Hand-over after yesterday's visit. The buyer is an integrator who equips steel fabricators. His customer welds frames and tanks that are too big to bring to a robot cell, so the robot must go to them. He wants a tracked mobile welding robot: a crawler with a six-axis arm and its welding equipment, driven by radio, parked, taught and left to weld. He will fit it to other sites later, so whatever differs between sites should plug in.

- Volume: 30 a year.
- Welding: 500 A MIG/MAG, 1.2 mm wire from 15 kg, 300 mm spools. The arm carries 8 kg.
- Reach: seams up to 2.4 m above the floor, 1.2 m ahead of the machine's front. The wire tip returns within ±0.5 mm.
- Power: 72 V battery, to suit his service kit, with 30 kW on board for arm and welding. At least 45 minutes of arc at 300 A per charge. For full shifts the halls have 63 A, 400 V three-phase outlets to IEC 60309.
- Travel: 12 km/h between halls, over a gravel yard. Mean ground pressure at most 25 kPa. It must turn on the spot on concrete.
- Size: at most 1.8 m wide over everything, 2.3 m long without the arm, and 1,250 kg.
- Surroundings: grinding dust and spatter. No welding in rain.
- Safety: any stop button stops arm, arc and travel. The site's gate switches or scanners (two channels, 24 V) must connect. ISO 10218 applies.
- Cost: about €90,000 to make, with at most €50,000 of tooling for the whole machine.

Our shop is that of any special-machine builder: machining, sheet work, welding, printing, painting and assembly. Suppliers offer castings, forgings, mouldings, extrusions, gears, springs, heat treatment, plating and circuit boards.

## Design

**What the gravel yard and the high seam ask**

Three cases size the machine: a pivot turn on concrete, the arm at full stretch with 8 kg, and 500 A of welding from a battery. Size and mass limits then decide where everything stands.

**Arm at the nose, equipment behind**

The shoulder sits 1,275 mm above the floor, on a 350 mm riser. The links are 800 mm and √(1,140² + 195²) = 1,157 mm. The hardest seam lies 2.4 m up with the wire pointing straight down: the wrist is then at 2,790 mm and the tip 254 mm ahead of it. The links reach √(1,957² − 1,515²) = 1,239 mm forward. The 75 mm waist offset and those 254 mm make 1,568 mm. The waist stands 310 mm behind the nose, which leaves 1.26 m in front. With its base on the deck the arm would reach only 0.6 m, and no more on the riser amidships, 970 mm behind the nose.

Stretched forward, the arm tips with about 800 N m over the front wheels. The other 1,100 kg, taken at mid-hull, holds with 1,100 × 9.81 × 0.685 = 7,400 N m. The riser adds 37 kg with its longer cables, but stands almost over those wheels and counts for neither side.

Cabinet and welder stand side by side at the tail. In line, the 320 mm welder would push the length from 2.06 m past 2.3 m. The tracks run under the deck, beside a narrow tub. Outboard of a tub as wide as the deck, they would make 1,460 + 2 × 230 = 1,920 mm.

The six battery blocks lie in the tub, where 138 kg is low and the deck stays free for the inverter.

**Turning on concrete**

The tracks are 230 mm wide, 1,160 mm apart, with 1,300 mm on the ground. Mean pressure is 11,900 N / (2 × 230 × 1,300 mm²) = 20 kPa.

With friction of 0.7, a pivot turn asks 0.7 × 11,900 × 1,300 / (4 × 1,160) = 2,330 N per track, plus some 300 N of rolling drag. The sprocket's eight 72 mm pitches give a radius of 92 mm, so each side needs about 240 N m. A 16 N m motor through 16:1 at 94% gives 240, and for a short time twice that. At 6,930 rpm, near the motor's limit of 7,000, the crawler runs at 15 km/h.

Stopping from there releases ½ × 1,210 × 4.17² = 10.5 kJ. A brake chopper with a 20 kJ resistor takes it if the contactors open.

Four road wheels a side hang in two bogies that swing 8.4°, so each wheel follows ±19 mm of gravel. The idler slides 45 mm back for fitting the track and 13 mm forward for wear. The cross beams pass 29 mm under the track's guide lugs, so sag is set to 10 to 15 mm.

**A lead that must not wind round the arm**

Outside the forearm, a welding lead would catch on the work and wrap as the roll axis turns 380°. I run the 22 mm lead through the upper arm, a hollow roll spindle, the forearm and a 44 mm bore in the tool flange. The price is a crowded wrist: both its motors sit in the forearm's side box and drive through hypoid gears.

**Torque, axis by axis**

- Waist: on level ground it only accelerates. About 130 kg m² at full stretch gets 3 rad/s² from the rated 390 N m. The peak is 1,180 N m.
- Shoulder: estimated at 763 N m at full stretch, against 767 rated. The reducer carries 784. The controller lets the upper arm lean 77° ahead of upright, for at 81°, with the other joints as drawn, the seam tracker would meet the floor.
- Elbow: estimated at 292 N m, against 343. The reducer carries 412. The controller lets it close 65° from the pose drawn, for at 77° the forearm would run into the turret, and swing back 180°, for past 195° the torch would strike the beacon. At rest the motor's brake holds it through the reducer, with 292 / 126 = 2.3 N m at most.
- Roll: 8 kg held 230 mm off the axis asks 18 N m, against 70.
- Bend: rated 18 N m, so 8 kg may be centred 18 / 78 = 230 mm from the wrist, or 155 mm beyond the flange, less a little for the hand's own weight.
- Twist: rated 14 N m. The torch lies close to this axis.

The shoulder leaves no room for heavier links, so the castings beyond it are aluminium A356. Iron of the same shape would weigh 2.7 times as much. Base and turret load no lifting axis and are iron.

Waist, shoulder and elbow use bought cycloidal reducers, which bring their own main bearings. The roll axis has a planetary gearhead and a 50:100 spur pair. An eccentric bush sets that pair to 0.06 mm of average play, which is 0.06 / 75 × 456 = 0.36 mm at the wire.

**Thirty a year and €50,000 of tooling**

Seven castings need patterns, at a guess €5,000 each. Sand moulds suit that, and ask for 1.2° of draft and stock on machined faces. Nine moulds for the arm's covers and cable clamps, at perhaps €10,000 each, would break the budget alone, so these are printed in PA12.

Hull, deck, cabinet and cover are laser-cut and bent sheet, mostly with an inner radius equal to the thickness. Beams, riser and plinths are sawn box section. Hubs, axles and spindles are turned. The two spur pairs are hobbed in 16MnCr5.

**Thirteen kilowatt-hours, then a socket**

Six 12 V, 180 Ah blocks in series give 72 V and 13 kWh. At 300 A and 29 V the arc takes 8.7 kW, or 10.7 at the battery. With 2 kW for arm and cooler, 90% of the charge lasts about 55 minutes. A full shift from batteries would not fit the mass limit, so a changeover switch takes the hall's 63 A supply instead.

At 30 kW the inverter loses 1.5 kW and draws 31,500 / 72 = 438 A. The blocks are rated 450 A and the fuse 500 A.

Also bought are the welder, cooler, feeder, torch, servo drives, controller, seam tracker and safety relay.

**One stop for arm, arc and tracks**

All stop buttons share one two-channel chain into the safety relay. It cuts arm and arc at once. The tracks brake by their motors, and two seconds later their contactors open and the spring brakes close. A keyed socket takes the site's guard. With a mains coupler plugged in, the crawler stays braked.

**Cables that follow the joints**

The 20 mm loom and the welding lead each make a loop beside the turret. The loom has 950 mm there and needs 700 at most over the shoulder's range; the lead has 825 and needs 650. The wire has its own conduit, which enters the riser's side and rises inside it, with no bend under R 150 in the pose drawn. Only 24 V crosses the cabinet door's hinge.

**Building it and getting back in**

The hull is welded, riser included, and painted first, then come track motors, track frames, tracks, electrics, deck, batteries and cabinet. The arm is built apart and lowered onto two dowels, one of them in a slot, and held by four M16 screws. A rear panel opens the tub to the drives. The batteries lift out through the deck hatch, but cover and inverter must come off first.

**Check against the hand-over note**

- Reach: met. At 2.4 m high the wire gets 1.26 m ahead, of 1.2 asked, pointing straight down, and √(1,957² − 1,125²) + 75 + 456 − 310 = 1,822 mm with the hand level.
- Payload 8 kg: to be tested; the shoulder has only 4 N m in hand on an estimate, so the links must be weighed first.
- Return within ±0.5 mm: to be tested. Roll play alone is 0.36 mm from the spur pair, plus 0.2 mm from the gearhead (3 arcmin / 2 over 456 mm). The other axes' play must still be added.
- 500 A source, wire and spool: met, with 15 kg of 1.2 mm on 300 mm. Shielding gas: no cylinder or hose is in the model yet, and the buyer must say where it comes from.
- 72 V: met, 6 × 12. 30 kW: open. It comes at 60% duty only, which is to be asked of the buyer, and needs 31,500 / 450 = 70 V from the blocks under load, which must be worked out.
- 45 minutes at 300 A: to be tested; 55 calculated.
- 63 A outlet: met, 30,000 / (√3 × 400) = 43 A. Mains and guard plug in at any site.
- 12 km/h: geared for 15, but the motors' torque at speed must be checked against the drag of gravel. Pivot turn: to be tested, 240 of 240 N m rated, and 480 for a time not yet worked out.
- Ground pressure: met, 20 of 25 kPa mean.
- Width: met, 1.62 of 1.8 m, over the pendant holder. Length: met, 2.06 of 2.3 m. Mass: to be weighed, about 1,210 of 1,250 kg: 1,183 for the pieces and some 30 for the cables. Nothing may be added, for the pivot turn already asks all 240 N m.
- Dust and spatter: to be tested; the arm's joints are sealed and the cabinet's air is filtered. The inverter's is not, and its cover needs a filter.
- Stops, guard connection and ISO 10218: circuits provided, to be tested. The crawler has no scanner or bumper of its own; the risk assessment must settle whether it needs one. At 15 km/h it could run someone down, so its radio drives it only while the driver holds a switch down, and a horn in the rear panel sounds while it moves. The driver must keep the crawler in sight. Whether the horn is heard ahead of the nose in a working hall is to be tested. The stopping distance on gravel, which sets how far off people have to stay, is still to be measured.
- Cost and tooling: not costed. Sheet work, sand castings and printed covers serve them, but pieces and jigs must be priced before release.

Known weak spots:
- The wrist sits on two round dowels, so some pairs may need fitting until one hole becomes a slot.
- Some blanking screws seat on cast skin, which needs spot-facing.
- The gear lid's wall runs out to a thin edge beside its screw recesses, and must be thickened.
- Some short screws have no specified lock, and need threadlocker.
- Only the welder's pins locate the drive doublers, so the weld drawing must show them.

design.py (build123d, millimetres) builds the pieces and their assembly, and ends with product, the parts list, where each made piece names the folder of its shop programs. Part 1 of 6:

FILE: design.py
"""Tracked mobile arc welding robot: a 72 V crawler with a six-axis hollow-wrist arm, its cabinet and a 500 A MIG/MAG source."""

import math
from bisect import bisect
from collections import defaultdict
from contextlib import contextmanager
from functools import cache
from itertools import accumulate
from types import SimpleNamespace

from build123d import *


# ---- Hull
HULL_REAR, HULL_FRONT, HULL_NOSE, HULL_HALF = -970, 895, 970, 730
DECK_Z, HULL_T, SKIRT = 490, 3, 75
TUB_REAR, TUB_HALF, TUB_FLANGE = -930, 440, 45
BELLY_Z, BELLY_FRONT, NOSE_Z = 160, 520, 248
FENDER_TOP, FENDER_R = 443, 122
BEAM_W, BEAM_H, BEAM_WALL, BEAM_X = 80, 40, 5, (-430, 335)  # they pass 29 under the guide lugs of the track, which is set to sag 10 to 15
ARM_BEAM_H, ARM_BEAM_WALL = 60, 4
ARM_PLATE, ARM_PLATE_T = 350, 25
RISER_FOOT, RISER_W, RISER_WALL, RISER_H = 380, 260, 8, 325  # with the arm plate on top it lifts the arm by 350; the deck is lowered over both
GUSSET_X, GUSSET_T = (-880, -420, 560), 6
HATCH_X, HATCH_HALF = (-290, 270), 385
BEARER_W, BEARER_H, BEARER_LENGTH, DECK_BEARER_X = 50, 25, 860, -650  # under the batteries and the welder

# ---- Running gear; across it, y is measured from the middle of the track
TRACK_Y, TRACK_W, BAND, TREAD, LINKS, TRACK_PITCH = 580, 230, 25, 25, 52, 72
WHEEL_D, RIM_IN, RIM_OUT, RIM_WEB, HUB_D, HUB_HALF, AXLE_D = 150, 45, 85, (47, 54), 60, 70, 25
WHEEL_Z = BAND + TREAD + WHEEL_D / 2
CORNER_X, BOGIE_X, BOGIE_HALF, BOGIE_Z = (-615, 685), (-245, 275), 130, 192
IDLER_X, IDLER_Z, ROLLER_X, ROLLER_Z = 803, 262, -10, 266
SPROCKET_X, SPROCKET_Z, SPROCKET_ROOT, SPROCKET_TEETH, SPROCKET_T = -725, 258, 79, 8, 20
FRAME_T, FRAME_TOP_T, FRAME_IN, FRAME_TOP, FRAME_LOW, BOGIE_IN = 8, 10, 92, 236, 160, 102
BOGIE_SWING, BOGIE_PIN_D = 8.4, 19.86  # a bush's bore closes from 20 to 19.955 as it is pressed in, which leaves 0.095 of play
SIDES = {"right": -1, "left": 1}

ARM_X = 660
J2_X, J2_Z, UPPER_ARM, J4_Z, FOREARM, HAND = 75, 435, 800, 195, 1140, 75
J1_POSE, J2_LEAN, FOREARM_RISE = 7, 31, 11
J5_POSE, J6_POSE = 45, 90
RANGES = {"waist": [-170 - J1_POSE, 170 - J1_POSE], "shoulder": [J2_LEAN - 90, J2_LEAN + 77], "elbow": [-180, 65], "forearm": [-190, 190], "bend": [-180 - J5_POSE, 180 - J5_POSE], "twist": [-450, 450]}
SPEEDS = {"waist": 210, "shoulder": 210, "elbow": 220, "forearm": 430, "bend": 450, "twist": 720}
LINK_Y = 112  # the upper arm's inner face, right of the arm's plane
FOOT, FOOT_T, FOOT_BOLTS, BASE_TOP, BASE_BOX, BASE_WALL = 343, 22, (290, 306), 268, (-172, 188, 135, 187), 8
TURRET_Z, TURRET_DECK, TURRET_BACK, STOP_R = 298, 42, -20, 127
STOP_D, STOP_H, STOP_SHANK = 18, 40, 30
STOP_ANGLE = 180 - 2 * math.degrees(math.asin(STOP_D / 2 / STOP_R))
ELBOW_REAR, ELBOW_FRONT, ELBOW_R, GEAR_CASE_FRONT = 80, 242, 88, 132
FOREARM_REAR, WRIST_X, FOREARM_LID_Y = 258, 1035, -112
WRIST_IN, WRIST_OUT, WRIST_R, HAND_D, HAND_FRONT = -50, -104, 54, 94, 58

# ---- Arm: drives, all
MODULE, J1_TEETH, J4_TEETH = 1.5, (24, 76), (50, 100)
J1_CENTRES, J4_CENTRES = MODULE * sum(J1_TEETH) / 2, MODULE * sum(J4_TEETH) / 2
J1_MOTOR_ANGLE, J4_MOTOR_ANGLE = 120, 40
BACKLASH, MESH_THROW = 0.03, 0.2  # off each gear's teeth; an eccentric bush of that throw sets the roll pair to 0.03 of play at its tightest tooth, 0.06 on average
J1_WHEEL_Z, J1_PINION_FLOOR, J1_PINION_ROOM, J1_PINION_LENGTH = 8, 6, 46, 30
J1_RATIO, J2_RATIO, J3_RATIO, J4_RATIO, J5_RATIO, J6_RATIO, BEVEL_RATIO = 32.54, 141, 126, 32, 60, 15, 3
J5_PINION, J6_PINION = (-83, 22), (-87, -22)  # y, z of the two hypoid pinions
# cycloidal reducers: flange, its thickness, case, case behind the flange, length, output, case screws (circle, count, size), output screws
REDUCERS = {"J1": SimpleNamespace(flange=222, thick=16, case=182, behind=38, length=71, output=160, fixed=(200, 8, 10), driven=(140, 9, 10)),
            "J2": SimpleNamespace(flange=189, thick=16, case=160, behind=40, length=74, output=140, fixed=(174, 12, 8), driven=(108, 10, 10)),
            "J3": SimpleNamespace(flange=159, thick=13, case=135, behind=39, length=65, output=118, fixed=(147, 16, 6), driven=(78, 9, 10))}
# servo motors: square, length with brake and encoder, flange, pilot, screw circle, screw, shaft, shaft length, key
SERVOS = {"J1": SimpleNamespace(square=100, length=173, flange=10, pilot=95, circle=115, screw=8, shaft=19, out=35, key=6),
          "J2": SimpleNamespace(square=100, length=192, flange=10, pilot=95, circle=115, screw=8, shaft=19, out=55, key=6),
          "J3": SimpleNamespace(square=100, length=154, flange=10, pilot=95, circle=115, screw=8, shaft=19, out=55, key=6),
          "J4": SimpleNamespace(square=60, length=110, flange=7, pilot=50, circle=70, screw=4, shaft=14, out=30, key=5),
          "Wrist": SimpleNamespace(square=40, length=135, flange=6, pilot=30, circle=46, screw=4, shaft=8, out=25, key=3)}
SOCKET_X, SOCKET_D, PLUG_D, PLUG_LENGTH = 61, 15, 19, 42  # angled M15 one-cable connector of the three large motors
INPUT_REACH = {"J2": 70, "J3": 80}
CORD, GROOVE_W, GROOVE_DEPTH, CASE_GROOVE_Z, OUTPUT_RING = 2, 2.7, 1.55, -7, 56  # O-rings on the cases and outputs of shoulder and elbow
LEAD_IN = 2  # at the mouths of their bores
J2_SEAT, J3_SEAT = -82, -90  # y of the faces that the reducers' flanges bear on

# ---- Deck equipment
CABINET_X, CABINET_Y, CABINET_Z, CABINET_T, DOOR_DEPTH = (-1050, -372), (-730, -150), (590, 1155), 1.5, 22
DOOR_SWING = 180
COVER_X, COVER_TOP_X, COVER_HALF, COVER_TOP_HALF, COVER_H, COVER_T = (-305, 420), (-225, 265), 660, 595, 198, 2
WELDER_X, WELDER_Y, WELDER_H = (-705, -385), (-55, 605), 610
FEEDER_TURN, WIRE_Z = 26, 66

# ---- Threads
PITCH = {3: 0.5, 4: 0.7, 5: 0.8, 6: 1, 8: 1.25, 10: 1.5, 12: 1.75, 16: 2, 20: 2.5, 24: 3}
CLEARANCE = {3: 3.4, 4: 4.5, 5: 5.5, 6: 6.6, 8: 9, 10: 11, 12: 13.5, 16: 17.5}
CAP_HEAD = {3: 5.5, 4: 7, 5: 8.5, 6: 10, 8: 13, 10: 16, 12: 18, 16: 24}
NUTS = {6: (10, 5.2), 8: (13, 6.8), 10: (16, 8.4), 12: (18, 10.8), 16: (24, 14.8), 20: (30, 18), 24: (36, 21.5)}
WASHERS = {6: (6.4, 12, 1.6), 8: (8.4, 16, 1.6), 10: (10.5, 20, 2), 20: (21, 37, 3), 24: (25, 44, 4)}
CLINCH_HOLE, STUD_HOLE, TAPPING_PILOT = 8.7, 6, 3.3  # for M6 clinch nuts, M6 clinch studs and 4.2 tapping screws
DRAFT = 1.2
CUT = Mode.SUBTRACT


# ======== Features ========

WAYS = {"+x": (1, 0, 0), "-x": (-1, 0, 0), "+y": (0, 1, 0), "-y": (0, -1, 0), "+z": (0, 0, 1), "-z": (0, 0, -1)}


def facing(way, x=0, y=0, z=0):
    """A place whose z looks that way. Its x, y are the piece's x, y for "+z"; x, z for "-y"; y, z for "+x"."""
    return Plane(origin=(x, y, z), x_dir=(0, 1, 0) if way[1] == "x" else (1, 0, 0), z_dir=WAYS[way]).location


def polar(r, angle):
    return r * math.cos(math.radians(angle)), r * math.sin(math.radians(angle))


def circle_of(place, d, count, start=0):
    return [place * Pos(*polar(d / 2, start + 360 * k / count)) for k in range(count)]


def corners_of(place, w, h):
    return [place * Pos(i * w / 2, j * h / 2) for i in (-1, 1) for j in (-1, 1)]


def lifted(places, height):
    return [place * Pos(0, 0, height) for place in places]


def turned_over(places, depth=0):
    """The same holes, seen from the other side of a wall of that depth."""
    return [place * Pos(0, 0, -depth) * Rot(180, 0, 0) for place in places]


def rectangle(x0, x1, y0, y1, r=0):
    return [(x0, y0, r), (x1, y0, r), (x1, y1, r), (x0, y1, r)]


def wrapped(discs):
    """The corners of a band drawn anticlockwise round the discs (x, y, radius)."""
    normals, points = [], []
    for (x0, y0, r0), (x1, y1, r1) in zip(discs, discs[1:] + discs[:1]):
        normals.append(math.degrees(math.atan2(y1 - y0, x1 - x0) - math.acos((r0 - r1) / math.hypot(x1 - x0, y1 - y0))))
    for (x, y, r), first, last in zip(discs, normals[-1:] + normals, normals):
        turn = (last - first) % 360
        count = math.ceil(turn / 100)
        for k in range(count):
            dx, dy = polar(r / math.cos(math.radians(turn / count / 2)), first + turn * (k + 0.5) / count)
            points.append((x + dx, y + dy, r))
    return points


def outline(points):
    """A face through corners (x, y), (x, y, radius) or (x, y, -chamfer); a number gives a disc of that diameter."""
    if not isinstance(points, list):
        return Face(Wire.make_circle(points / 2))
    spots, runs = [Vector(*q[:2]) for q in points], []
    for k, (at, corner) in enumerate(zip(spots, points)):
        size = corner[2] if len(corner) > 2 else 0
        back, on = (spots[k - 1] - at).normalized(), (spots[(k + 1) % len(spots)] - at).normalized()
        half = math.radians(back.get_angle(on)) / 2
        leg = size / math.tan(half) if size > 0 else -size
        runs.append((at + back * leg, at + (back + on).normalized() * (size / math.sin(half) - size) if size > 0 else None, at + on * leg))
    edges = []
    for (start, crown, end), following in zip(runs, runs[1:] + runs[:1]):
        if crown is not None:
            edges.append(Edge.make_three_point_arc(start, crown, end))
        elif (end - start).length > 1e-6:
            edges.append(Edge.make_line(start, end))
        if (following[0] - end).length > 1e-6:
            edges.append(Edge.make_line(end, following[0]))
    face = Face(Wire(edges))
    return face if face.normal_at().Z > 0 else -face


def slab(points, low, high, place=Pos(), edge=0):
    """An outline extruded from low to high along the place's z; edge rounds the rim at high."""
    solid = Solid.extrude(Pos(0, 0, low) * outline(points), (0, 0, high - low))
    return place * (solid.fillet(edge, solid.edges().group_by(Axis.Z)[-1 if high > low else 0]) if edge else solid)


def prism(points, low, high, places=Pos(), mode=Mode.ADD, edge=0):
    solid = slab(points, low, high, edge=edge)
    add([place * solid for place in (places if isinstance(places, list) else [places])], mode=mode)


def block(x0, x1, y0, y1, z0, z1, r=0, mode=Mode.ADD, edge=0):
    prism(rectangle(x0, x1, y0, y1, r), z0, z1, mode=mode, edge=edge)


def drafted(points, height, place, edge=0):
    """An outline on the parting, drawn out to that height with draft, its far rim rounded."""
    solid = Solid.extrude_taper(outline(points), (0, 0, abs(height)), DRAFT)
    solid = solid.fillet(edge, solid.faces().sort_by(Axis.Z)[-1].edges()) if edge else solid
    return place * (solid if height > 0 else solid.mirror(Plane.XY))


def half_section(profile):
    return outline([(q[0] / 2, *q[1:]) for q in profile])


def round_body(profile, place=Pos()):
    """A profile of corners (diameter, z) revolved about the place's z."""
    return place * Solid.revolve(Rot(90, 0, 0) * half_section(profile), 360, Axis.Z)


def revolved(p, profile, place=Pos(), mode=Mode.ADD):
    p.profile = getattr(p, "profile", half_section(profile))
    add(round_body(profile, place), mode=mode)


def tube(bore, d, low, high, chamfer=0):
    return [(bore, low, -chamfer), (d, low, -chamfer), (d, high, -chamfer), (bore, high, -chamfer)]


def note(p, kind, **sizes):
    p.features = getattr(p, "features", []) + [SimpleNamespace(kind=kind, **sizes)]


def drill(p, places, d, depth, blind=False, tap=0, ream=False, sink=0, above=0, point=0.182):
    """Holes down from each place. tap: the thread's depth; sink: a countersink's diameter; above: how far a rough face may stand over the place; point: the cone's height, in diameters."""
    core = round(d - PITCH[d], 1) if tap else d
    steps = [(0, above), (max(d, sink), above)] + ([(sink, 0)] if sink and above else []) + ([(d, (d - sink) / 2)] if sink else [])
    steps += [(d, -tap), (core, -tap), (core, -depth)] if tap and blind else [(d, -depth)]
    bit = round_body(steps + [(0, -depth - core * point * blind)])
    add([place * bit for place in places], mode=CUT)
    for place in places:
        note(p, "hole", place=place, d=d, core=core, depth=depth, blind=blind, tap=tap, ream=ream, sink=sink, above=above)


def tapped(p, places, d, depth, above=0):
    """Blind threads, drilled three pitches deeper."""
    drill(p, places, d, depth + math.ceil(3 * PITCH[d]), blind=True, tap=depth, above=above)


def tapped_through(p, places, d, depth, above=0):
    drill(p, places, d, depth, tap=depth, above=above)


def machine(p, places, shape, rise, fit=False, through=False):
    """A milled face, pocket or bore: all within the outline (or diameter) goes, from the place up by rise."""
    places = places if isinstance(places, list) else [places]
    prism(shape, 0, rise, places, CUT)
    for place in places:
        note(p, "pocket", place=place, shape=shape, rise=rise, fit=fit, through=through)


def lead_in(p, place, d):
    """A cone of 30 degrees at the mouth of a milled bore, which an O-ring slides down."""
    add(round_body([(0, -LEAD_IN), (d, -LEAD_IN), (d + 2 * LEAD_IN * math.tan(math.radians(30)), 0), (0, 0)], place), mode=CUT)
    note(p, "lead-in", place=place, d=d)


def fine_thread(p, places, d, pitch, depth):
    """Tapped on the mill, in a counterbore that is two pitches deeper."""
    machine(p, lifted(places, -depth - 2 * pitch), d - pitch, depth + 2 * pitch)
    prism(d, -depth, 0, places, CUT)
    for place in places:
        note(p, "fine thread", place=place, d=d, pitch=pitch, tap=depth)


def thread(p, d, pitch, low, high, male=True):
    note(p, "thread", d=d, pitch=pitch, low=low, high=high, male=male)


def keyway(p, bore, key, low, high):
    reach = round(bore / 2 + key * 0.45, 1)
    block(0, reach, -key / 2, key / 2, low, high, mode=CUT)
    note(p, "keyway", w=key, to=reach, low=low, high=high)


def sheet(p, t, points, place=Pos()):
    """The panel of a sheet that stays flat; the metal lies from z = 0 to t of the place."""
    prism(points, 0, t, place)
    p.panels = [SimpleNamespace(t=t, points=points, place=place, parent=None)]
    return p.panels[0]


def fold(p, parent, a, b, angle, points=0, radius=0):
    """A flange on the edge a to b, which has it on its left. points: its flat length, its outline (x from a along the bend), or a function of its place that gives this."""
    t, width = parent.t, math.dist(a, b)
    radius = radius or t
    edge = Pos(*a) * Rot(0, 0, math.degrees(math.atan2(b[1] - a[1], b[0] - a[0])))
    axis = t + radius if angle > 0 else -radius
    root = Face(Wire.make_polygon([(0, 0, 0), (width, 0, 0), (width, 0, t), (0, 0, t)]))
    add(parent.place * edge * Solid.revolve(root, abs(angle), Axis((0, 0, axis), (math.copysign(1, angle), 0, 0))))
    place = parent.place * edge * Pos(0, 0, axis) * Rot(angle, 0, 0) * Pos(0, 0, -axis)
    points = points(place) if callable(points) else points if isinstance(points, list) or not points else rectangle(0, width, 0, points)
    if points:
        prism(points, 0, t, place)
    p.panels.append(SimpleNamespace(t=t, points=points, place=place, parent=parent, edge=edge, width=width, angle=angle, radius=radius))
    return p.panels[-1]


def seen_from(place, points):
    """Corners (x, y, z, radius) of the piece in a panel's own x and y."""
    return [(*tuple((place.inverse() * Pos(*q[:3])).position)[:2], *q[3:]) for q in points]


def involute_wheel(teeth):
    """The outline of a spur wheel, 20 degrees, with a tooth on +x."""
    pitch, edges = MODULE * teeth / 2, []
    base, tip, root = pitch * math.cos(math.radians(20)), pitch + MODULE, pitch - 1.25 * MODULE
    unrolled = lambda r: math.degrees(math.tan(math.acos(base / r)) - math.acos(base / r)) if r > base else 0
    half = lambda r: 90 / teeth - math.degrees(BACKLASH / 2 / pitch) + unrolled(pitch) - unrolled(r)
    start = max(base, root)
    for k in range(teeth):
        at = lambda r, side, tooth=k: Vector(*polar(r, 360 * tooth / teeth + side * half(r)))
        rising, falling = [Edge.make_three_point_arc(*(at(r, side) for r in (start, (start + tip) / 2, tip)[::-side])) for side in (-1, 1)]
        edges += [Edge.make_line(at(root, -1), at(start, -1))] if base > root else []
        edges += [rising, Edge.make_line(at(tip, -1), at(tip, 1)), falling]
        edges += [Edge.make_line(at(start, 1), at(root, 1))] if base > root else []
        edges.append(Edge.make_line(at(root, 1), at(root, -1, k + 1)))
    return Face(Wire(edges))


def hobbed(p, teeth, low, high):
    gaps = outline(MODULE * (teeth + 4)) - involute_wheel(teeth)
    add([Solid.extrude(Pos(0, 0, low) * face, (0, 0, high - low)) for face in gaps.faces()], mode=CUT)
    note(p, "teeth", teeth=teeth, low=low, high=high)


def centre_hole(places):
    add([round_body([(0, -3.5), (4.04, 0), (0, 0)], at) for at in places], mode=CUT)


def finished(p):
    """The builder's part, with the record of its features that the machine programs read."""
    part = p.part
    part.record = Record(getattr(p, "features", []), getattr(p, "panels", None), getattr(p, "profile", None))
    return part


class Record:
    """Features, sheet panels and turned profile of a piece; all its copies share one."""

    def __init__(self, features, panels, profile):
        self.features, self.panels, self.profile = features, panels, profile

    def __deepcopy__(self, memo):
        return self


# ======== Lofted bodies ========

def section(x, y0, y1, z0, z1, n, mid, slope):
    """The outline across X at x: y0 to y1 wide at height mid, z0 to z1 high. n: 2 an ellipse, 6 nearly square, (above, below). Both halves lean in from mid by slope."""
    y, half, edges = (y0 + y1) / 2, (y1 - y0) / 2, []
    for high, power in zip((z1 - mid, z0 - mid), n):
        lean = min(slope * abs(high), 0.6 * half)
        turns = [k * math.pi / 400 for k in range(401)]
        rise = [abs(math.sin(t)) ** (2 / power) if 0 < k < 400 else 0 for k, t in enumerate(turns)]
        fine = [Vector(x, y + (half - lean * r) * math.copysign(abs(math.cos(t)) ** (2 / power), math.cos(t)), mid + high * r) for t, r in zip(turns, rise)]
        run = [0, *accumulate((b - a).length for a, b in zip(fine, fine[1:]))]
        spots = [(bisect(run, s := run[-1] * k / 12) - 1, s) for k in range(1, 12)]
        points = [fine[0], *(fine[i] + (fine[i + 1] - fine[i]) * ((s - run[i]) / (run[i + 1] - run[i])) for i, s in spots), fine[-1]]
        ways = [Vector(0, -lean, way * high).normalized() * (run[-1] / 12) for way in (1, -1)]
        edges.append(Edge.make_spline(points, ways, parameters=list(range(13)), scale=False))
    return Wire(edges)


def rounded(s, depth, how):
    """Rows that close the end s over depth: a "dome", or a barrel about "z"."""
    x, y0, y1, z0, z1, n, mid = s
    y, out = (y0 + y1) / 2, []
    for f in (0.12, 0.2, 0.3, 0.4, 0.5, 0.6, 0.7, 0.8, 0.87, 0.93, 0.97, 0.99, 1):
        fz = f if how == "dome" else 1 - (1 - f) ** 4 * 1.3
        out.append((x + depth * (1 - math.sqrt(1 - f * f)), y + (y0 - y) * f, y + (y1 - y) * f, mid + (z0 - mid) * fz, mid + (z1 - mid) * fz, n, mid))
    return out


def even(rows):
    """Rows at even steps, on curves that pass through the given ones and never overshoot them."""
    flat = [(*r[:5], *(r[5] if isinstance(r[5], tuple) else (r[5], r[5])), r[6]) for r in rows]
    steps = [math.hypot(b[0] - a[0], max(abs(v - u) for u, v in zip(a[1:5], b[1:5]))) for a, b in zip(flat, flat[1:])]
    rates = [[(v - u) / h for u, v in zip(a, b)] for a, b, h in zip(flat, flat[1:], steps)]
    slopes = [rates[0], *([2 * p * q / (p + q) if p * q > 0 else 0 for p, q in zip(a, b)] for a, b in zip(rates, rates[1:])), rates[-1]]
    out, count = [], min(max(round(sum(steps) / 15), 20), 44)
    for i in range(count):
        s, k = i * sum(steps) / (count - 1), 0
        while k < len(steps) - 1 and s > steps[k]:
            s, k = s - steps[k], k + 1
        t, h = s / steps[k], steps[k]
        r = [(1 + 2 * t) * (1 - t) ** 2 * a + t * (1 - t) ** 2 * h * p + t * t * (3 - 2 * t) * b + t * t * (t - 1) * h * q for a, b, p, q in zip(flat[k], flat[k + 1], slopes[k], slopes[k + 1])]
        out.append((*r[:5], (r[5], r[6]), r[7]))
    return out


def body(rows, mid, start=None, end=None):
    """A smooth solid along X through rows (x, y0, y1, z0, z1, n), parted at z = mid. start, end: (depth, "dome" or "z") closes that end."""
    rows = [(*r, mid) for r in rows]
    rows = (rounded(rows[0], *start) if start else rows[:1]) + rows[1:-1] + (rounded(rows[-1], -end[0], end[1])[::-1] if end else rows[-1:])
    rows = even(rows)
    near = [(rows[max(k - 1, 0)], rows[min(k + 1, len(rows) - 1)]) for k in range(len(rows))]
    steep = [min(math.hypot(1, max(abs(b[1] - a[1]), abs(b[2] - a[2])) / (b[0] - a[0])), 4) for a, b in near]
    return Solid.make_loft([section(*r, math.tan(math.radians(1.5)) * s) for r, s in zip(rows, steep)])


# ======== Standard parts ========

def hexagon(flats):
    return [polar(flats / math.sqrt(3), 60 * k) for k in range(6)]


@cache
def make_cap_screw(d, length):
    with BuildPart() as p:
        revolved(p, [(0, -length), (d, -length, -0.1 * d), (d, 0), (CAP_HEAD[d], 0), (CAP_HEAD[d], d, -0.1 * d), (0, d)])
        prism(hexagon(0.8 * d), 0.45 * d, d, mode=CUT)
    return finished(p)


@cache
def make_button_screw(d, length):
    head, high = {4: (7.6, 2.2), 5: (9.5, 2.75), 6: (10.5, 3.3), 8: (14, 4.4)}[d]
    with BuildPart() as p:
        revolved(p, [(0, -length), (d, -length, -0.1 * d), (d, 0), (head, 0), (head, 0.15 * high), (0.9 * head, 0.4 * high), (0.42 * head, high), (0, high)])
        prism(hexagon(0.55 * d), 0.4 * high, high, mode=CUT)
    return finished(p)


@cache
def make_countersunk_screw(d, length):
    with BuildPart() as p:
        revolved(p, [(0, -length), (d, -length, -0.1 * d), (d, -0.62 * d), (2.24 * d, 0), (0, 0)])
        prism(hexagon(0.6 * d), -0.4 * d, 0, mode=CUT)
    return finished(p)


@cache
def make_hex_bolt(d, length):
    with BuildPart() as p:
        prism(hexagon(NUTS[d][0]), 0, {8: 5.3, 10: 6.4, 12: 7.5, 16: 10}[d])
        revolved(p, [(0, -length), (d, -length, -0.6), (d, 0), (0, 0)])
    return finished(p)


@cache
def make_set_screw(d, length):
    with BuildPart() as p:
        revolved(p, [(0, -length), (d, -length, -0.12 * d), (d, 0), (0, 0)])
        prism(hexagon(0.5 * d), -0.4 * length, 0, mode=CUT)
    return finished(p)


@cache
def make_rod(d, length):
    with BuildPart() as p:
        revolved(p, [(0, -length), (d, -length, -0.6), (d, 0, -0.6), (0, 0)])
    return finished(p)


@cache
def make_nut(d):
    flats, high = NUTS[d]
    with BuildPart() as p:
        prism(hexagon(flats), 0, high)
        revolved(p, [(d, 0), (flats, 0), (1.2 * flats, 0.08 * flats), (1.2 * flats, high - 0.08 * flats), (flats, high), (d, high)], mode=Mode.INTERSECT)
    return finished(p)


@cache
def make_lock_nut(d):
    flats, high = NUTS[d]
    with BuildPart() as p:
        add(make_nut(d))
        revolved(p, [(d, high), (0.94 * flats, high), (0.8 * flats, high + 0.3 * d), (d, high + 0.3 * d)])
    return finished(p)


@cache
def make_clinch_nut(d):
    with BuildPart() as p:
        revolved(p, [(d, -0.9), (CLINCH_HOLE, -0.9), (CLINCH_HOLE, 0), (11, 0), (11, 4), (d, 4)])
    return finished(p)


@cache
def make_stud(d, length):
    with BuildPart() as p:
        revolved(p, [(0, 0), (d, 0), (d, length, -0.6), (0, length)])
    return finished(p)


@cache
def make_grommet(bore, hole, t):
    """The sheet lies in its groove, from z = -t to 0."""
    with BuildPart() as p:
        revolved(p, [(bore, -t - 3), (hole, -t - 3), (hole + 4, -t), (hole + 0.2, -t), (hole + 0.2, 0), (hole + 8, 0), (hole + 8, 3, 1.5), (bore, 3)])
    return finished(p)


@cache
def make_ring(bore, d, width):
    """A washer, a dowel, a seal or one ring of a bearing, standing on z = 0."""
    with BuildPart() as p:
        revolved(p, tube(bore, d, 0, width))
    return finished(p)


@cache
def make_o_ring(bore):
    with BuildPart() as p:
        Torus((bore + CORD) / 2, CORD / 2)
    return finished(p)


@cache
def make_bearing_ring(bore, d, width, outer):
    race = bore + 0.32 * (d - bore)
    return make_ring(race + 0.1, d, width) if outer else make_ring(bore, race, width)


# ======== Arm: bought drives ========

def servo_screws(name, place=Pos()):
    """The flange's screws; the small wrist motor has two."""
    s = SERVOS[name]
    return circle_of(place, s.circle, 2 if s.square < 50 else 4, 45)


def servo_socket(name):
    """The face that a large motor's plug is screwed against; the plug lies along the stator."""
    return facing("-z", SOCKET_X, 0, 0.7 * SERVOS[name].length - 10)


@cache
def make_servo_case(name):
    """Flange on z = 0, shaft toward -z; stator, then brake, then encoder cap. Plugs on +x, or at the back of the wrist motor."""
    s = SERVOS[name]
    half, stator, cap = s.square / 2, 0.58 * s.length, 0.84 * s.length
    with BuildPart() as p:
        prism(rectangle(-half, half, -half, half, -0.05 * s.square), 0, s.flange)
        prism(rectangle(-half, half, -half, half, -0.16 * s.square), s.flange, stator)
        prism(0.98 * s.square, stator, cap)
        prism(0.76 * s.square, cap, s.length, edge=0.05 * s.square)
        prism(s.pilot - 0.02, -2.5, 0)
        prism(CAP_HEAD[s.screw] + 1.5, s.flange, s.length, circle_of(Pos(), s.circle, 4, 45), CUT)
        if s.square > 60:
            prism(rectangle(-20, 10, -10, 10, 4), -20, 0, servo_socket(name))
            prism(SOCKET_D, 0, 10, servo_socket(name))
        elif s.square > 50:
            prism(0.24 * s.square, 0, half + 14, [facing("+x", z=0.7 * s.length)])
            prism(0.13 * s.square, 0, half + 4, [facing("+x", z=0.92 * s.length)])
        else:
            prism(12, s.length, s.length + 8, [Pos(-7, 0), Pos(7, 0)])
        revolved(p, [(0, -3), (s.shaft + 0.04, -3), (s.shaft + 0.04, 16), (s.square / 2 + 1, 16), (s.square / 2 + 1, stator - 4), (s.shaft + 0.04, stator - 4), (s.shaft + 0.04, stator + 8),
                     (0.6 * s.square + 1, stator + 8), (0.6 * s.square + 1, stator + 14), (s.shaft + 0.04, stator + 14), (s.shaft + 0.04, cap + 4), (0, cap + 4)], mode=CUT)
        drill(p, lifted(servo_screws(name), s.flange), CLEARANCE[s.screw], s.flange)
    return finished(p)


@cache
def make_motor_plug():
    with BuildPart() as p:
        revolved(p, [(SOCKET_D, 0), (PLUG_D, 0, -0.5), (PLUG_D, 16), (17, 17), (17, PLUG_LENGTH, -2), (0, PLUG_LENGTH), (0, 11), (SOCKET_D, 11)])
        thread(p, SOCKET_D, 1, 0, 11, male=False)
    return finished(p)


@cache
def make_servo_rotor(name):
    """Keyed shaft, magnet rotor and brake disc."""
    s = SERVOS[name]
    stator = 0.58 * s.length
    with BuildPart() as p:
        revolved(p, [(0, -s.out), (s.shaft, -s.out, -0.5), (s.shaft, 16.1), (s.square / 2, 16.1), (s.square / 2, stator - 4.1), (s.shaft, stator - 4.1), (s.shaft, stator + 8.5),
                     (0.6 * s.square, stator + 8.5), (0.6 * s.square, stator + 13.5), (s.shaft, stator + 13.5), (s.shaft, 0.84 * s.length + 3), (0, 0.84 * s.length + 3)])
        block(s.shaft / 2 - 1, s.shaft / 2 + 0.4 * s.key, -s.key / 2 + 0.01, s.key / 2 - 0.01, 2 - s.out, -8)
        if name in ("J2", "J3"):
            tapped(p, [facing("-z", z=-s.out)], 6, 16)
    return finished(p)


def reducer_screws(name, place, driven=False):
    """Case screws or output screws. The waist leaves out the one where its pinion stands."""
    r = REDUCERS[name]
    if name == "J1" and driven:
        return circle_of(place, r.driven[0], r.driven[1], J1_MOTOR_ANGLE)[1:]
    d, count, _ = r.driven if driven else r.fixed
    return circle_of(place, d, count, 180 / count)


@cache
def make_reducer_case(name):
    """The pin ring. Its flange bears on z = 0; the output looks to +z."""
    r = REDUCERS[name]
    front, race = r.length - r.behind - 6, r.output + 0.06
    with BuildPart() as p:
        revolved(p, [(race, -r.behind), (r.case - 0.03, -r.behind, -1), (r.case - 0.03, 0), (r.flange, 0), (r.flange, r.thick, -0.5), (r.case - 2, r.thick), (r.case - 2, front), (race, front),
                     (race, 10), (race + 10, 10), (race + 10, -20), (race, -20)])
        if name != "J1":
            revolved(p, tube(r.case - 2 * GROOVE_DEPTH, r.case + 1, CASE_GROOVE_Z - GROOVE_W / 2, CASE_GROOVE_Z + GROOVE_W / 2), mode=CUT)
        drill(p, lifted(reducer_screws(name, Pos()), r.thick), CLEARANCE[r.fixed[2]], r.thick)
    return finished(p)


@cache
def make_reducer_output(name):
    """The carrier with its cranks, discs and angular contact pair."""
    r = REDUCERS[name]
    face, bore = r.length - r.behind, 76.1 if name == "J1" else 34
    with BuildPart() as p:
        revolved(p, [(bore, -r.behind), (r.output, -r.behind), (r.output, -19.95), (r.output + 9, -19.95), (r.output + 9, 9.95), (r.output, 9.95), (r.output, face, -0.5), (bore, face)])
        if name == "J1":
            revolved(p, tube(70, 90.1, -30.05, -19.95), mode=CUT)
            drill(p, reducer_screws(name, Pos(0, 0, face), True), CLEARANCE[r.driven[2]], r.length)
        else:
            revolved(p, tube(OUTPUT_RING + CORD - GROOVE_W, OUTPUT_RING + CORD + GROOVE_W, face - GROOVE_DEPTH, face), mode=CUT)
            tapped(p, reducer_screws(name, Pos(0, 0, face), True), r.driven[2], 2 * r.driven[2])
    return finished(p)


J1_WHEEL_SCREWS, J1_SEAL_Z = circle_of(Pos(), 66, 6), -66


@cache
def make_j1_centre_gear():
    """The waist reducer's hollow input; the wheel bears on z = 0, and the seal against the cable tube sits in its foot."""
    with BuildPart() as p:
        revolved(p, [(52, J1_SEAL_Z), (58, J1_SEAL_Z), (58, -74, -0.5), (76, -74), (76, -68), (90, -68), (90, -58), (76, -58), (76, 0), (55.98, 0), (55.98, 5, -0.5), (52, 5)])
        tapped(p, J1_WHEEL_SCREWS, 4, 10)
    return finished(p)


@cache
def make_input_gear(name):
    """The reducer's input gear, in the motor's coordinates: keyed on the shaft and drawn onto it by one screw."""
    s, reach = SERVOS[name], INPUT_REACH[name]
    with BuildPart() as p:
        revolved(p, [(s.shaft + 0.02, -20), (32, -20, -1), (32, -reach, -1), (CLEARANCE[6], -reach), (CLEARANCE[6], -s.out), (s.shaft + 0.02, -s.out)])
        keyway(p, s.shaft, s.key, -s.out, -20)
    return finished(p)


GEARHEAD_LENGTH, GEARHEAD_SCREWS = 64, circle_of(Pos(), 52, 4, 45)


@cache
def make_gearhead_case():
    """Two planetary stages, size 60: output face on z = 0, motor flange at the back."""
    with BuildPart() as p:
        revolved(p, [(17.04, -3), (39.98, -3), (39.98, 0), (60, 0, -0.5), (60, GEARHEAD_LENGTH - 14), (17.04, GEARHEAD_LENGTH - 14)])
        prism(rectangle(-30, 30, -30, 30, -3), GEARHEAD_LENGTH - 14, GEARHEAD_LENGTH)
        revolved(p, [(0, 10), (44.1, 10), (44.1, 26), (26.1, 26), (26.1, 50), (30, 50), (30, 56), (26.1, 56), (26.1, GEARHEAD_LENGTH - 3), (50, GEARHEAD_LENGTH - 3), (50, GEARHEAD_LENGTH), (0, GEARHEAD_LENGTH)], mode=CUT)
        tapped(p, turned_over(GEARHEAD_SCREWS), 5, 9)
        tapped(p, servo_screws("J4", Pos(0, 0, GEARHEAD_LENGTH)), 4, 10)
    return finished(p)


@cache
def make_gearhead_output():
    with BuildPart() as p:
        revolved(p, [(0, -38), (14, -38, -0.5), (14, -5), (17, -5), (17, 10.05), (44, 10.05), (44, 25.95), (0, 25.95)])
        block(6, 9, -2.49, 2.49, -36, -9)
        tapped(p, [facing("-z", z=-38)], 5, 12)
    return finished(p)


@cache
def make_gearhead_input():
    """The sun gear and its clamping hub, which takes the motor's shaft."""
    with BuildPart() as p:
        revolved(p, [(0, 26.5), (26, 26.5), (26, 50.05), (29.9, 50.05), (29.9, 55.95), (26, 55.95), (26, 58), (14, 58), (14, GEARHEAD_LENGTH - 30), (0, GEARHEAD_LENGTH - 30)])
        keyway(p, 14, 5, GEARHEAD_LENGTH - 30, 58)
    return finished(p)


# ======== Arm: castings. Each has a blank (its outside, with machining stock) and, if it is cored, a room (what the core leaves) ========

BASE_BULGE = (-15, -62, 150, 122)  # centre and radius of the round swelling on the right side
BASE_BOLTS = corners_of(Pos(0, 0, FOOT_T), *FOOT_BOLTS)
BASE_DOWELS = [Pos(x, FOOT_BOLTS[1] / 2, FOOT_T) for x in (-70, 70)]
BASE_DOWEL_DEPTH, DOWEL_SLOT_W, DOWEL_SLOT_LENGTH = 14, 10.04, 14  # the rear dowel sets the foot's place in a reamed hole, the front one its heading in a slot
BASE_PORT = facing("-x", BASE_BOX[0], 0, 115)
BASE_PORT_SCREWS = corners_of(BASE_PORT, 160, 104)
STOP_SEAT = Pos(STOP_R, 0, 256)
BASE_BLANKS = [facing("-y", x, -BASE_BOX[2], z) for x, z in [(-125, 52), (-125, 70), (160, 113)]]  # threads for cable clips, closed by their screws
BASE_CLAMPS = corners_of(facing("-z", z=4), 214, 316)  # hold the casting on the machine

# A pair of pin holes lies across each joint. A gauge block laid against both pins sets the axis to its zero, where its encoder is mastered
ZERO_D, ZERO_DEPTH, WAIST_ZERO, TWIST_ZERO = 4, 6, Rot(0, 0, 225), Rot(0, 0, 45)


def zero_holes(p, *places):
    drill(p, places, ZERO_D, ZERO_DEPTH, blind=True, ream=True, above=1, point=0.29)


def both_ways(points, low, high, edge=0, y=0):
    """A side outline (x, z) drawn out from the parting at y to low and to high."""
    return [drafted(points, y - end, facing("-y", y=y), edge) for end in (low, high)]


def bulge(inset):
    x, y, z, r = BASE_BULGE
    r -= inset
    return round_body([(0, 0), (2 * r + 8, 0), (2 * r, r - y, r - 4), (0, r - y)], facing("-y", x, 0, z))


@cache
def base_blank():
    rear, front, half, top = BASE_BOX
    with BuildPart() as p:
        channels = [(x + dx, z) for x in (-107, 107) for dx, z in ((-17, -6), (-11, 4), (11, 4), (17, -6))]
        add(both_ways([(-FOOT / 2, -6), *channels, (FOOT / 2, -6), (FOOT / 2, FOOT_T + 5, 4), (-FOOT / 2, FOOT_T + 5, 4)], -FOOT / 2, FOOT / 2))
        add(both_ways([(rear + 10, 10), (front - 44, 10), (front - 6, 68, 20), (front + 2, top + 2, 9), (rear - 5, top + 2, 9), (rear - 5, 45, 12)], -half, half, 5))
        add(round_body([(0, 120), (256, 120), (256, top + 18, 50), (226, 250, 20), (226, BASE_TOP + 3), (0, BASE_TOP + 5.5)]))
        add(bulge(0) - Pos(0, 0, BASE_TOP + 2) * slab(400, 0, 50))
        add(both_ways([(90, top - 10), (STOP_R + 36, top - 10), (STOP_R + 19, 259, 5), (90, 259)], -24, 24))
    return p.part


@cache
def base_room():
    rear, front, half, top = BASE_BOX
    w = BASE_WALL
    with BuildPart() as p:
        add(both_ways([(rear + 20, 26, 12), (front - 46, 26, 12), (front - 6 - w, 70, 20), (front + 2 - w, top + 2 - w, 12), (rear + 12, top + 2 - w, 12), (rear + 12, 50, 12)], w - half, half - w, 8))
        add(round_body([(0, 130), (238, 130), (238, top + 10, 40), (176, 236, 10), (176, BASE_TOP + 40), (0, BASE_TOP + 40)]))
        add(bulge(w) - Pos(0, 0, 232) * slab(400, 0, 80) - slab(400, -10, 34))
        block(-120, 120, -105, 105, -45, 40, 30)
        prism(rectangle(-65, 65, -40, 40, 15), -30, 40, BASE_PORT)
        prism(rectangle(-92, 92, -63, 63, 10), 0, 40, BASE_PORT)
    return p.part


@cache
def make_arm_base():
    r = REDUCERS["J1"]
    with BuildPart() as p:
        add(base_blank() - base_room())
        machine(p, facing("-z"), rectangle(-190, 190, -190, 190), 10)
        machine(p, Pos(0, 0, BASE_TOP), 270, 10)
        machine(p, Pos(0, 0, BASE_TOP - r.behind - 4), r.case, r.behind + 4, fit=True)
        tapped(p, reducer_screws("J1", Pos(0, 0, BASE_TOP)), 10, 18)
        machine(p, STOP_SEAT, 28, 6)
        drill(p, [STOP_SEAT], STOP_D, STOP_SHANK + 2, blind=True, ream=True)
        machine(p, BASE_BOLTS, 32, 6)
        drill(p, turned_over(BASE_BOLTS, FOOT_T), CLEARANCE[16], FOOT_T + 5)
        rear_dowel, front_dowel = turned_over(BASE_DOWELS, FOOT_T)
        drill(p, [rear_dowel], 10, BASE_DOWEL_DEPTH, blind=True, ream=True)
        slot = rectangle(-DOWEL_SLOT_LENGTH / 2, DOWEL_SLOT_LENGTH / 2, -DOWEL_SLOT_W / 2, DOWEL_SLOT_W / 2, DOWEL_SLOT_W / 2)
        machine(p, front_dowel * Pos(0, 0, -BASE_DOWEL_DEPTH), slot, BASE_DOWEL_DEPTH)
        drill(p, BASE_CLAMPS, 6.6, FOOT_T + 2)
        tapped_through(p, BASE_PORT_SCREWS, 5, 16)
        tapped_through(p, BASE_BLANKS, 6, BASE_WALL + 1)
        zero_holes(p, WAIST_ZERO * facing("+x", 113, 0, BASE_TOP - 8))
    return finished(p)


J2_UP = J2_Z - TURRET_Z
J2_RING_R, TURRET_UNDER = 102, 24
J1_MOTOR = Rot(0, 0, J1_MOTOR_ANGLE) * Pos(J1_CENTRES, 0, TURRET_DECK)
J2_MOTOR = facing("+y", J2_X, TURRET_BACK, J2_UP) * Rot(0, 0, -90)
J2_FACE = facing("-y", J2_X, J2_SEAT, J2_UP)
TURRET_PLAN = (-143, 148, 182)  # back, front and left edge of the deck that the hood stands on
HOOD_SCREWS = [Pos(x, y, TURRET_DECK) for x, y in [(-128, 26), (136, 4), (-10, 166), (134, 120)]]
J1_GREASE = Pos(-42, -32, TURRET_DECK + 5)
STOP_DOG = Rot(0, 0, 180) * facing("-z", STOP_R, 0, TURRET_UNDER + 3)
RING_BLANKS = [Pos(J2_X, y, J2_UP + J2_RING_R + 4) for y in (-76, -36)]  # threads for a cable guide, closed by their screws


def turret_plan(inset=0, right=TURRET_BACK):
    back, front, left = TURRET_PLAN
    return [(back + inset, right), (front - inset, right), (front - 4 - inset, left - inset, 45 - inset), (back + 52 + inset, left - inset, 40 - inset), (back + 3 + inset, 105 - inset / 3, 60 - inset)]


@cache
def turret_blank():
    back, front, left = TURRET_PLAN
    parting = facing("-y", y=TURRET_BACK)
    depth = LINK_Y + TURRET_BACK + 1
    with BuildPart() as p:
        deck = both_ways([(-160, TURRET_UNDER), (160, TURRET_UNDER), (160, TURRET_DECK + 6), (-160, TURRET_DECK + 6)], -120, 200, y=TURRET_BACK)
        plan = slab(turret_plan()[1:] + [(back, TURRET_BACK), (-70, 4 - LINK_Y, 30), (front - 40, 4 - LINK_Y, 20)], 0, 60)
        add([half & plan for half in deck])
        hub = slab(wrapped([(0, TURRET_BACK, 107), (*polar(J1_CENTRES, J1_MOTOR_ANGLE), J1_PINION_ROOM / 2 + 8)]), -10, 60)  # swells round the pinion
        add([half & hub for half in both_ways(rectangle(-120, 120, -5.5, TURRET_UNDER + 8), 4 - LINK_Y, 100, y=TURRET_BACK)])
        add(round_body([(0, -3), (2 * J2_RING_R + 3.8, -3), (2 * J2_RING_R + 4, 0), (2 * J2_RING_R, depth), (0, depth)], parting * Pos(J2_X, J2_UP)))
        add(drafted([(10, 34), (front - 42, 34), (J2_X + 80, J2_UP - 55), (J2_X - 80, J2_UP - 55)], depth - 9, parting))
        add(both_ways([(J2_X - 26, J2_UP + 96), (J2_X + 26, J2_UP + 96), (J2_X + 11, J2_UP + 110, 4), (J2_X - 11, J2_UP + 110, 4)], -90, TURRET_BACK + 3, y=TURRET_BACK))
        add(round_body([(0, 23), (150, 23, 6), (154, TURRET_BACK - J2_SEAT + 1), (182, TURRET_BACK - J2_SEAT + 3), (184, depth + 1), (0, depth + 1)], parting * Pos(J2_X, J2_UP)), mode=CUT)
    return p.part


@cache
def make_turret():
    """z = 0 is its underside, over the waist reducer."""
    waist, shoulder = REDUCERS["J1"], REDUCERS["J2"]
    with BuildPart() as p:
        add(turret_blank())
        drill(p, lifted(HOOD_SCREWS, 7), CLEARANCE[5], 26)
        machine(p, facing("-z"), 280, 7)
        machine(p, facing("-z", z=3), waist.output + 0.04, 3, fit=True)
        machine(p, facing("-z", z=27), 122, 24)
        machine(p, facing("-z", z=TURRET_DECK + 7), 50, 22, fit=True)
        tapped(p, turned_over(reducer_screws("J1", Pos(0, 0, 3), True)), 10, 18)
        machine(p, STOP_DOG, 25, 5)
        drill(p, [STOP_DOG], STOP_D, 22, ream=True)
        tapped_through(p, [J1_GREASE], 8, 20, above=2)
        machine(p, turned_over(HOOD_SCREWS, TURRET_DECK - TURRET_UNDER - 5), 11, 6)
        machine(p, J1_MOTOR, rectangle(-51, 51, -51, 51, 8), 8)
        machine(p, J1_MOTOR * Pos(0, 0, -3), SERVOS["J1"].pilot, 3, fit=True)
        machine(p, J1_MOTOR * Pos(0, 0, J1_PINION_FLOOR - TURRET_DECK), J1_PINION_ROOM, TURRET_DECK - J1_PINION_FLOOR - 3)
        tapped_through(p, servo_screws("J1", J1_MOTOR), 8, 18)
        machine(p, J2_FACE * Pos(0, 0, LINK_Y - 2 + J2_SEAT), 212, 4)
        machine(p, J2_FACE, shoulder.flange + 2, LINK_Y + J2_SEAT)
        machine(p, J2_FACE * Pos(0, 0, -shoulder.behind - 2), shoulder.case, shoulder.behind + 2, fit=True)
        lead_in(p, J2_FACE, shoulder.case)
        machine(p, J2_FACE * Pos(0, 0, J2_SEAT - TURRET_BACK - 3), SERVOS["J2"].pilot, 24, fit=True, through=True)
        for k, at in enumerate(reducer_screws("J2", J2_FACE)):  # those above the deck go through, and hold the casting on the machine
            drill(p, [at], 8, 21 if k > 5 else TURRET_BACK - J2_SEAT + 4, blind=True, tap=17)
        machine(p, J2_MOTOR, rectangle(-54, 54, -54, 54, 10), 4)
        tapped(p, servo_screws("J2", J2_MOTOR), 8, 13)
        machine(p, RING_BLANKS, 14, 5)
        tapped(p, RING_BLANKS, 6, 14)
        zero_holes(p, WAIST_ZERO * facing("+x", 120.5, 0, 11), facing("+x", J2_X + J2_RING_R + 1, -70, J2_UP))
    return finished(p)


UPPER_MID, HUB_POCKET = 36, {"J2": (134, 30), "J3": (98, 26)}  # the parting; diameter and floor of each hub's screw pocket
UPPER_ROWS = [(-94, -94, 94, 3, 78, (3.2, 5)), (40, -80, 104, 3, 77, (3.2, 5)), (85, -32, 111, 3, 75, (3.2, 4.5)), (140, 7, 116, 3, 72, (3.2, 4)), (240, 29, 124, 3, 70, (3.2, 4)), (400, 40, 131, 3, 69, (3.4, 4)),
              (560, 30, 123, 3, 69, (3.8, 4)), (660, 6, 111, 3, 69, (4.5, 4)), (735, -36, 96, 3, 69, (5, 4.5)), (775, -66, 82, 3, 69, (5, 5)), (UPPER_ARM + 73, -73, 73, 3, 69, (5, 5))]

UPPER_ROOM = [(76, -22, 100, 11, 66, (3, 4)), (105, -2, 105, 10, 66, (3, 4)), (140, 16, 109, 10, 65, (3, 3.8)), (240, 36, 117, 10, 63, (3.2, 3.8)), (400, 47, 124, 10, 62, (3.3, 3.8)), (560, 37, 116, 10, 62, (3.6, 3.8)),
              (660, 15, 103, 10, 62, (3.8, 3.8)), (744, -10, 92, 10, 62, (3.8, 3.8))]
UPPER_CLAMPS = [Pos(x, y, 10) for x in (0, UPPER_ARM) for y in (-12, 12)]  # hold the casting on the machine, and are then the reducers' grease ports
UPPER_PORTS = [Pos(195, 71) * Rot(0, 0, 8), Pos(640, 63) * Rot(0, 0, -12)]  # the welding lead goes in and comes out
UPPER_WINDOW = Pos(410, 85)
UPPER_LID_SCREWS = corners_of(UPPER_WINDOW * Rot(180, 0, 0), 96, 44)
LOOM_PADS = [Pos(x, y, UPPER_MID) * Rot(0, 0, turn) * facing("+y") for x, y, turn in [(248, 131, 4), (734, 104, -14)]]
LOOM_SCREWS, LOOM_Z = [Pos(0, y) for y in (-18, 18)], 21
UPPER_BOSSES = [Pos(x, y, UPPER_MID) * Rot(0, 0, turn) * facing("+y") for x, y, turn in [(205, 134, 4), (669, 0, 158)]]  # threads for cable clips, closed by their screws
CAP_SEAT = {"J2": 68, "J3": 63}


@cache
def upper_arm_blank():
    with BuildPart() as p:
        add(body(UPPER_ROWS, UPPER_MID, (94, "z"), (73, "z")))
        for x, d in ((0, 166), (UPPER_ARM, 134)):
            add(round_body([(0, -3), (d, -3), (d + 2, UPPER_MID - 8), (0, UPPER_MID - 8)], Pos(x, 0)))
        for x in (0, UPPER_ARM):
            add(round_body([(0, -4), (48, -4), (44, 10, 3), (0, 10)], Pos(x, 0)), mode=CUT)
        add(drafted(rectangle(-58, 84, -32, 32, 10), -20, UPPER_WINDOW * Pos(0, 0, 18)))
        for pad in LOOM_PADS:
            add([drafted(rectangle(-12, 12, -20, 0), way, pad * Rot(90, 0, 0)) for way in (24, -24)])
        for boss in UPPER_BOSSES:
            add([drafted(rectangle(-10, 10, -22, 0, 3), way, boss * Rot(90, 0, 0)) for way in (11, -11)])
    return p.part


@cache
def upper_arm_room():
    with BuildPart() as p:
        add(body(UPPER_ROOM, UPPER_MID, (20, "dome"), (30, "dome")))
        prism(rectangle(-45, 45, -19, 19, 18), -35, 25, UPPER_PORTS)
        prism(rectangle(-40, 40, -19, 19, 10), -35, 25, UPPER_WINDOW)
        for (d, floor), x in zip(HUB_POCKET.values(), (0, UPPER_ARM)):
            add(round_body([(0, floor + 3), (d - 7, floor + 3, 5), (d - 7, 100), (d - 9, 125), (0, 125)], Pos(x, 0)))
    return p.part


@cache
def make_upper_arm():
    """z = 0 is the inner face; x runs from shoulder to elbow."""
    with BuildPart() as p:
        add(upper_arm_blank() - upper_arm_room())
        tapped_through(p, turned_over(UPPER_CLAMPS), 8, 24)
        machine(p, facing("-z"), rectangle(-110, UPPER_ARM + 90, -140, 110), 6)
        for name, x in (("J2", 0), ("J3", UPPER_ARM)):
            r, (d, floor) = REDUCERS[name], HUB_POCKET[name]
            machine(p, facing("-z", x, 0, 4), r.output + 0.04, 4, fit=True)
            machine(p, Pos(x, 0, CAP_SEAT[name]), d + 18, 14)
            machine(p, Pos(x, 0, floor), d, CAP_SEAT[name] - floor)
            drill(p, reducer_screws(name, Pos(x, 0, floor), True), CLEARANCE[r.driven[2]], floor - 4)
            tapped(p, circle_of(Pos(x, 0, CAP_SEAT[name]), d + 9, 3, 60), 4, 8)
        tapped_through(p, UPPER_LID_SCREWS, 4, 15)
        tapped(p, [pad * at for pad in LOOM_PADS for at in LOOM_SCREWS], 5, 11.5, above=0.5)
        tapped_through(p, UPPER_BOSSES, 6, 21, above=0.5)
        zero_holes(p, facing("-y", 0, -94, 30), facing("+x", UPPER_ARM + 73, 0, 30))
    return finished(p)


J4_AXIS = facing("+x", 0, 0, J4_Z)
J4_MOTOR_AT = (J4_CENTRES * math.sin(math.radians(J4_MOTOR_ANGLE)), J4_Z - J4_CENTRES * math.cos(math.radians(J4_MOTOR_ANGLE)))
GEARHEAD = J4_AXIS * Rot(0, 0, J4_MOTOR_ANGLE - 90) * Pos(J4_CENTRES, 0, GEAR_CASE_FRONT)
MESH_BUSH, MESH_BUSH_D = GEARHEAD * Pos(0, -MESH_THROW), 43
GEAR_CASE, GEAR_CASE_FLOOR = [(0, J4_Z, ELBOW_R), (*J4_MOTOR_AT, 52)], 118
MESH_LOCK = MESH_BUSH * facing("+x", MESH_BUSH_D / 2, 0, (GEAR_CASE_FLOOR - GEAR_CASE_FRONT) / 2)  # where a set screw bears on the bush
GEAR_LID_SCREWS = [facing("-x", ELBOW_REAR, y + polar(r - 5, a)[0], z + polar(r - 5, a)[1]) for (y, z, r), angles in zip(GEAR_CASE, [(10, 70, 130, 190, 250), (250, 330)]) for a in angles]
J3_FACE, J3_MOTOR = facing("-y", y=J3_SEAT), facing("+y", y=9)
J3_LID_SCREWS = [J3_MOTOR * Pos(*polar(67, a)) for a in (90, 180, 270)]
J4_RING_SCREWS = circle_of(J4_AXIS * Pos(0, 0, ELBOW_FRONT), 132, 6, 10)
LOOM_PORT = (204, 52)
CABLE_HOOD_SCREWS = [facing("+y", x, 12, z) for x, z in [(150, 70), (166, 70)]]
NECK = [(0, -70), (48, -58), (166, 24, 40), (212, 10, 24), (ELBOW_FRONT - 3, 48, 24), (ELBOW_FRONT - 6, 100), (ELBOW_FRONT - 6, 170), (ELBOW_REAR + 4, 170), (ELBOW_REAR + 2, 88, 30), (0, 70)]
NECK_RECESS = [(56, -30, 7), (160, 42, 7), (174, 96, 12), (224, 100, 7), (222, 138, 7), (98, 138, 7), (96, 72, 14), (52, 46, 7)]


@cache
def elbow_blank():
    side = facing("-y")
    with BuildPart() as p:
        barrel = round_body([(0, ELBOW_REAR - 7), (2 * ELBOW_R, ELBOW_REAR - 7), (2 * ELBOW_R + 2, 150, 300), (160.5, ELBOW_FRONT + 6), (0, ELBOW_FRONT + 6)], J4_AXIS)
        add([half & barrel for half in both_ways(rectangle(ELBOW_REAR - 5.5, ELBOW_FRONT + 5, 90, 300), -100, 100)])
        case = slab([(-1, 54), (J4_MOTOR_AT[0] + 53, 57, 52), (J4_MOTOR_AT[0] + 52, 128, 50), (78, 236), (-1, 236)], 60, 150, facing("+x"))
        add(case & drafted(rectangle(ELBOW_REAR - 5.5, GEAR_CASE_FRONT + 5, 30, 260), -140, side))
        add(round_body([(0, -12), (152, -12), (164, 0), (160.1, 3 - J3_SEAT), (0, 3 - J3_SEAT)], side))
        add([drafted(NECK, 60, side, 7) - drafted(NECK_RECESS, -58, side * Pos(0, 0, 66), 5), drafted(NECK, -12, side)])
        add(round_body([(0, -12), (72.5, -12), (73, 0), (69.5, 74, 4), (0, 74)], side * Pos(*LOOM_PORT)))
        add(round_body([(0, 16), (124, 16, 8), (127.5, 4 - J3_SEAT), (0, 4 - J3_SEAT)], side), mode=CUT)
        add(round_body([(0, -13), (47, -13), (46, 0), (50, 75), (0, 75)], side * Pos(*LOOM_PORT)), mode=CUT)
    return p.part


@cache
def elbow_room():
    with BuildPart() as p:
        add(round_body([(0, 30), (100, 30), (100, ELBOW_REAR - 8), (150, ELBOW_REAR - 8), (150, GEAR_CASE_FLOOR - 3, 6), (88, GEAR_CASE_FLOOR - 3), (88, 156), (94, 160), (94, 168), (130, 168, 8), (130, 219, 8), (94, 219), (94, ELBOW_FRONT + 50), (0, ELBOW_FRONT + 50)], J4_AXIS))
        prism(76, ELBOW_REAR - 8, GEAR_CASE_FLOOR - 3, facing("+x", 0, *J4_MOTOR_AT), edge=6)
    return p.part
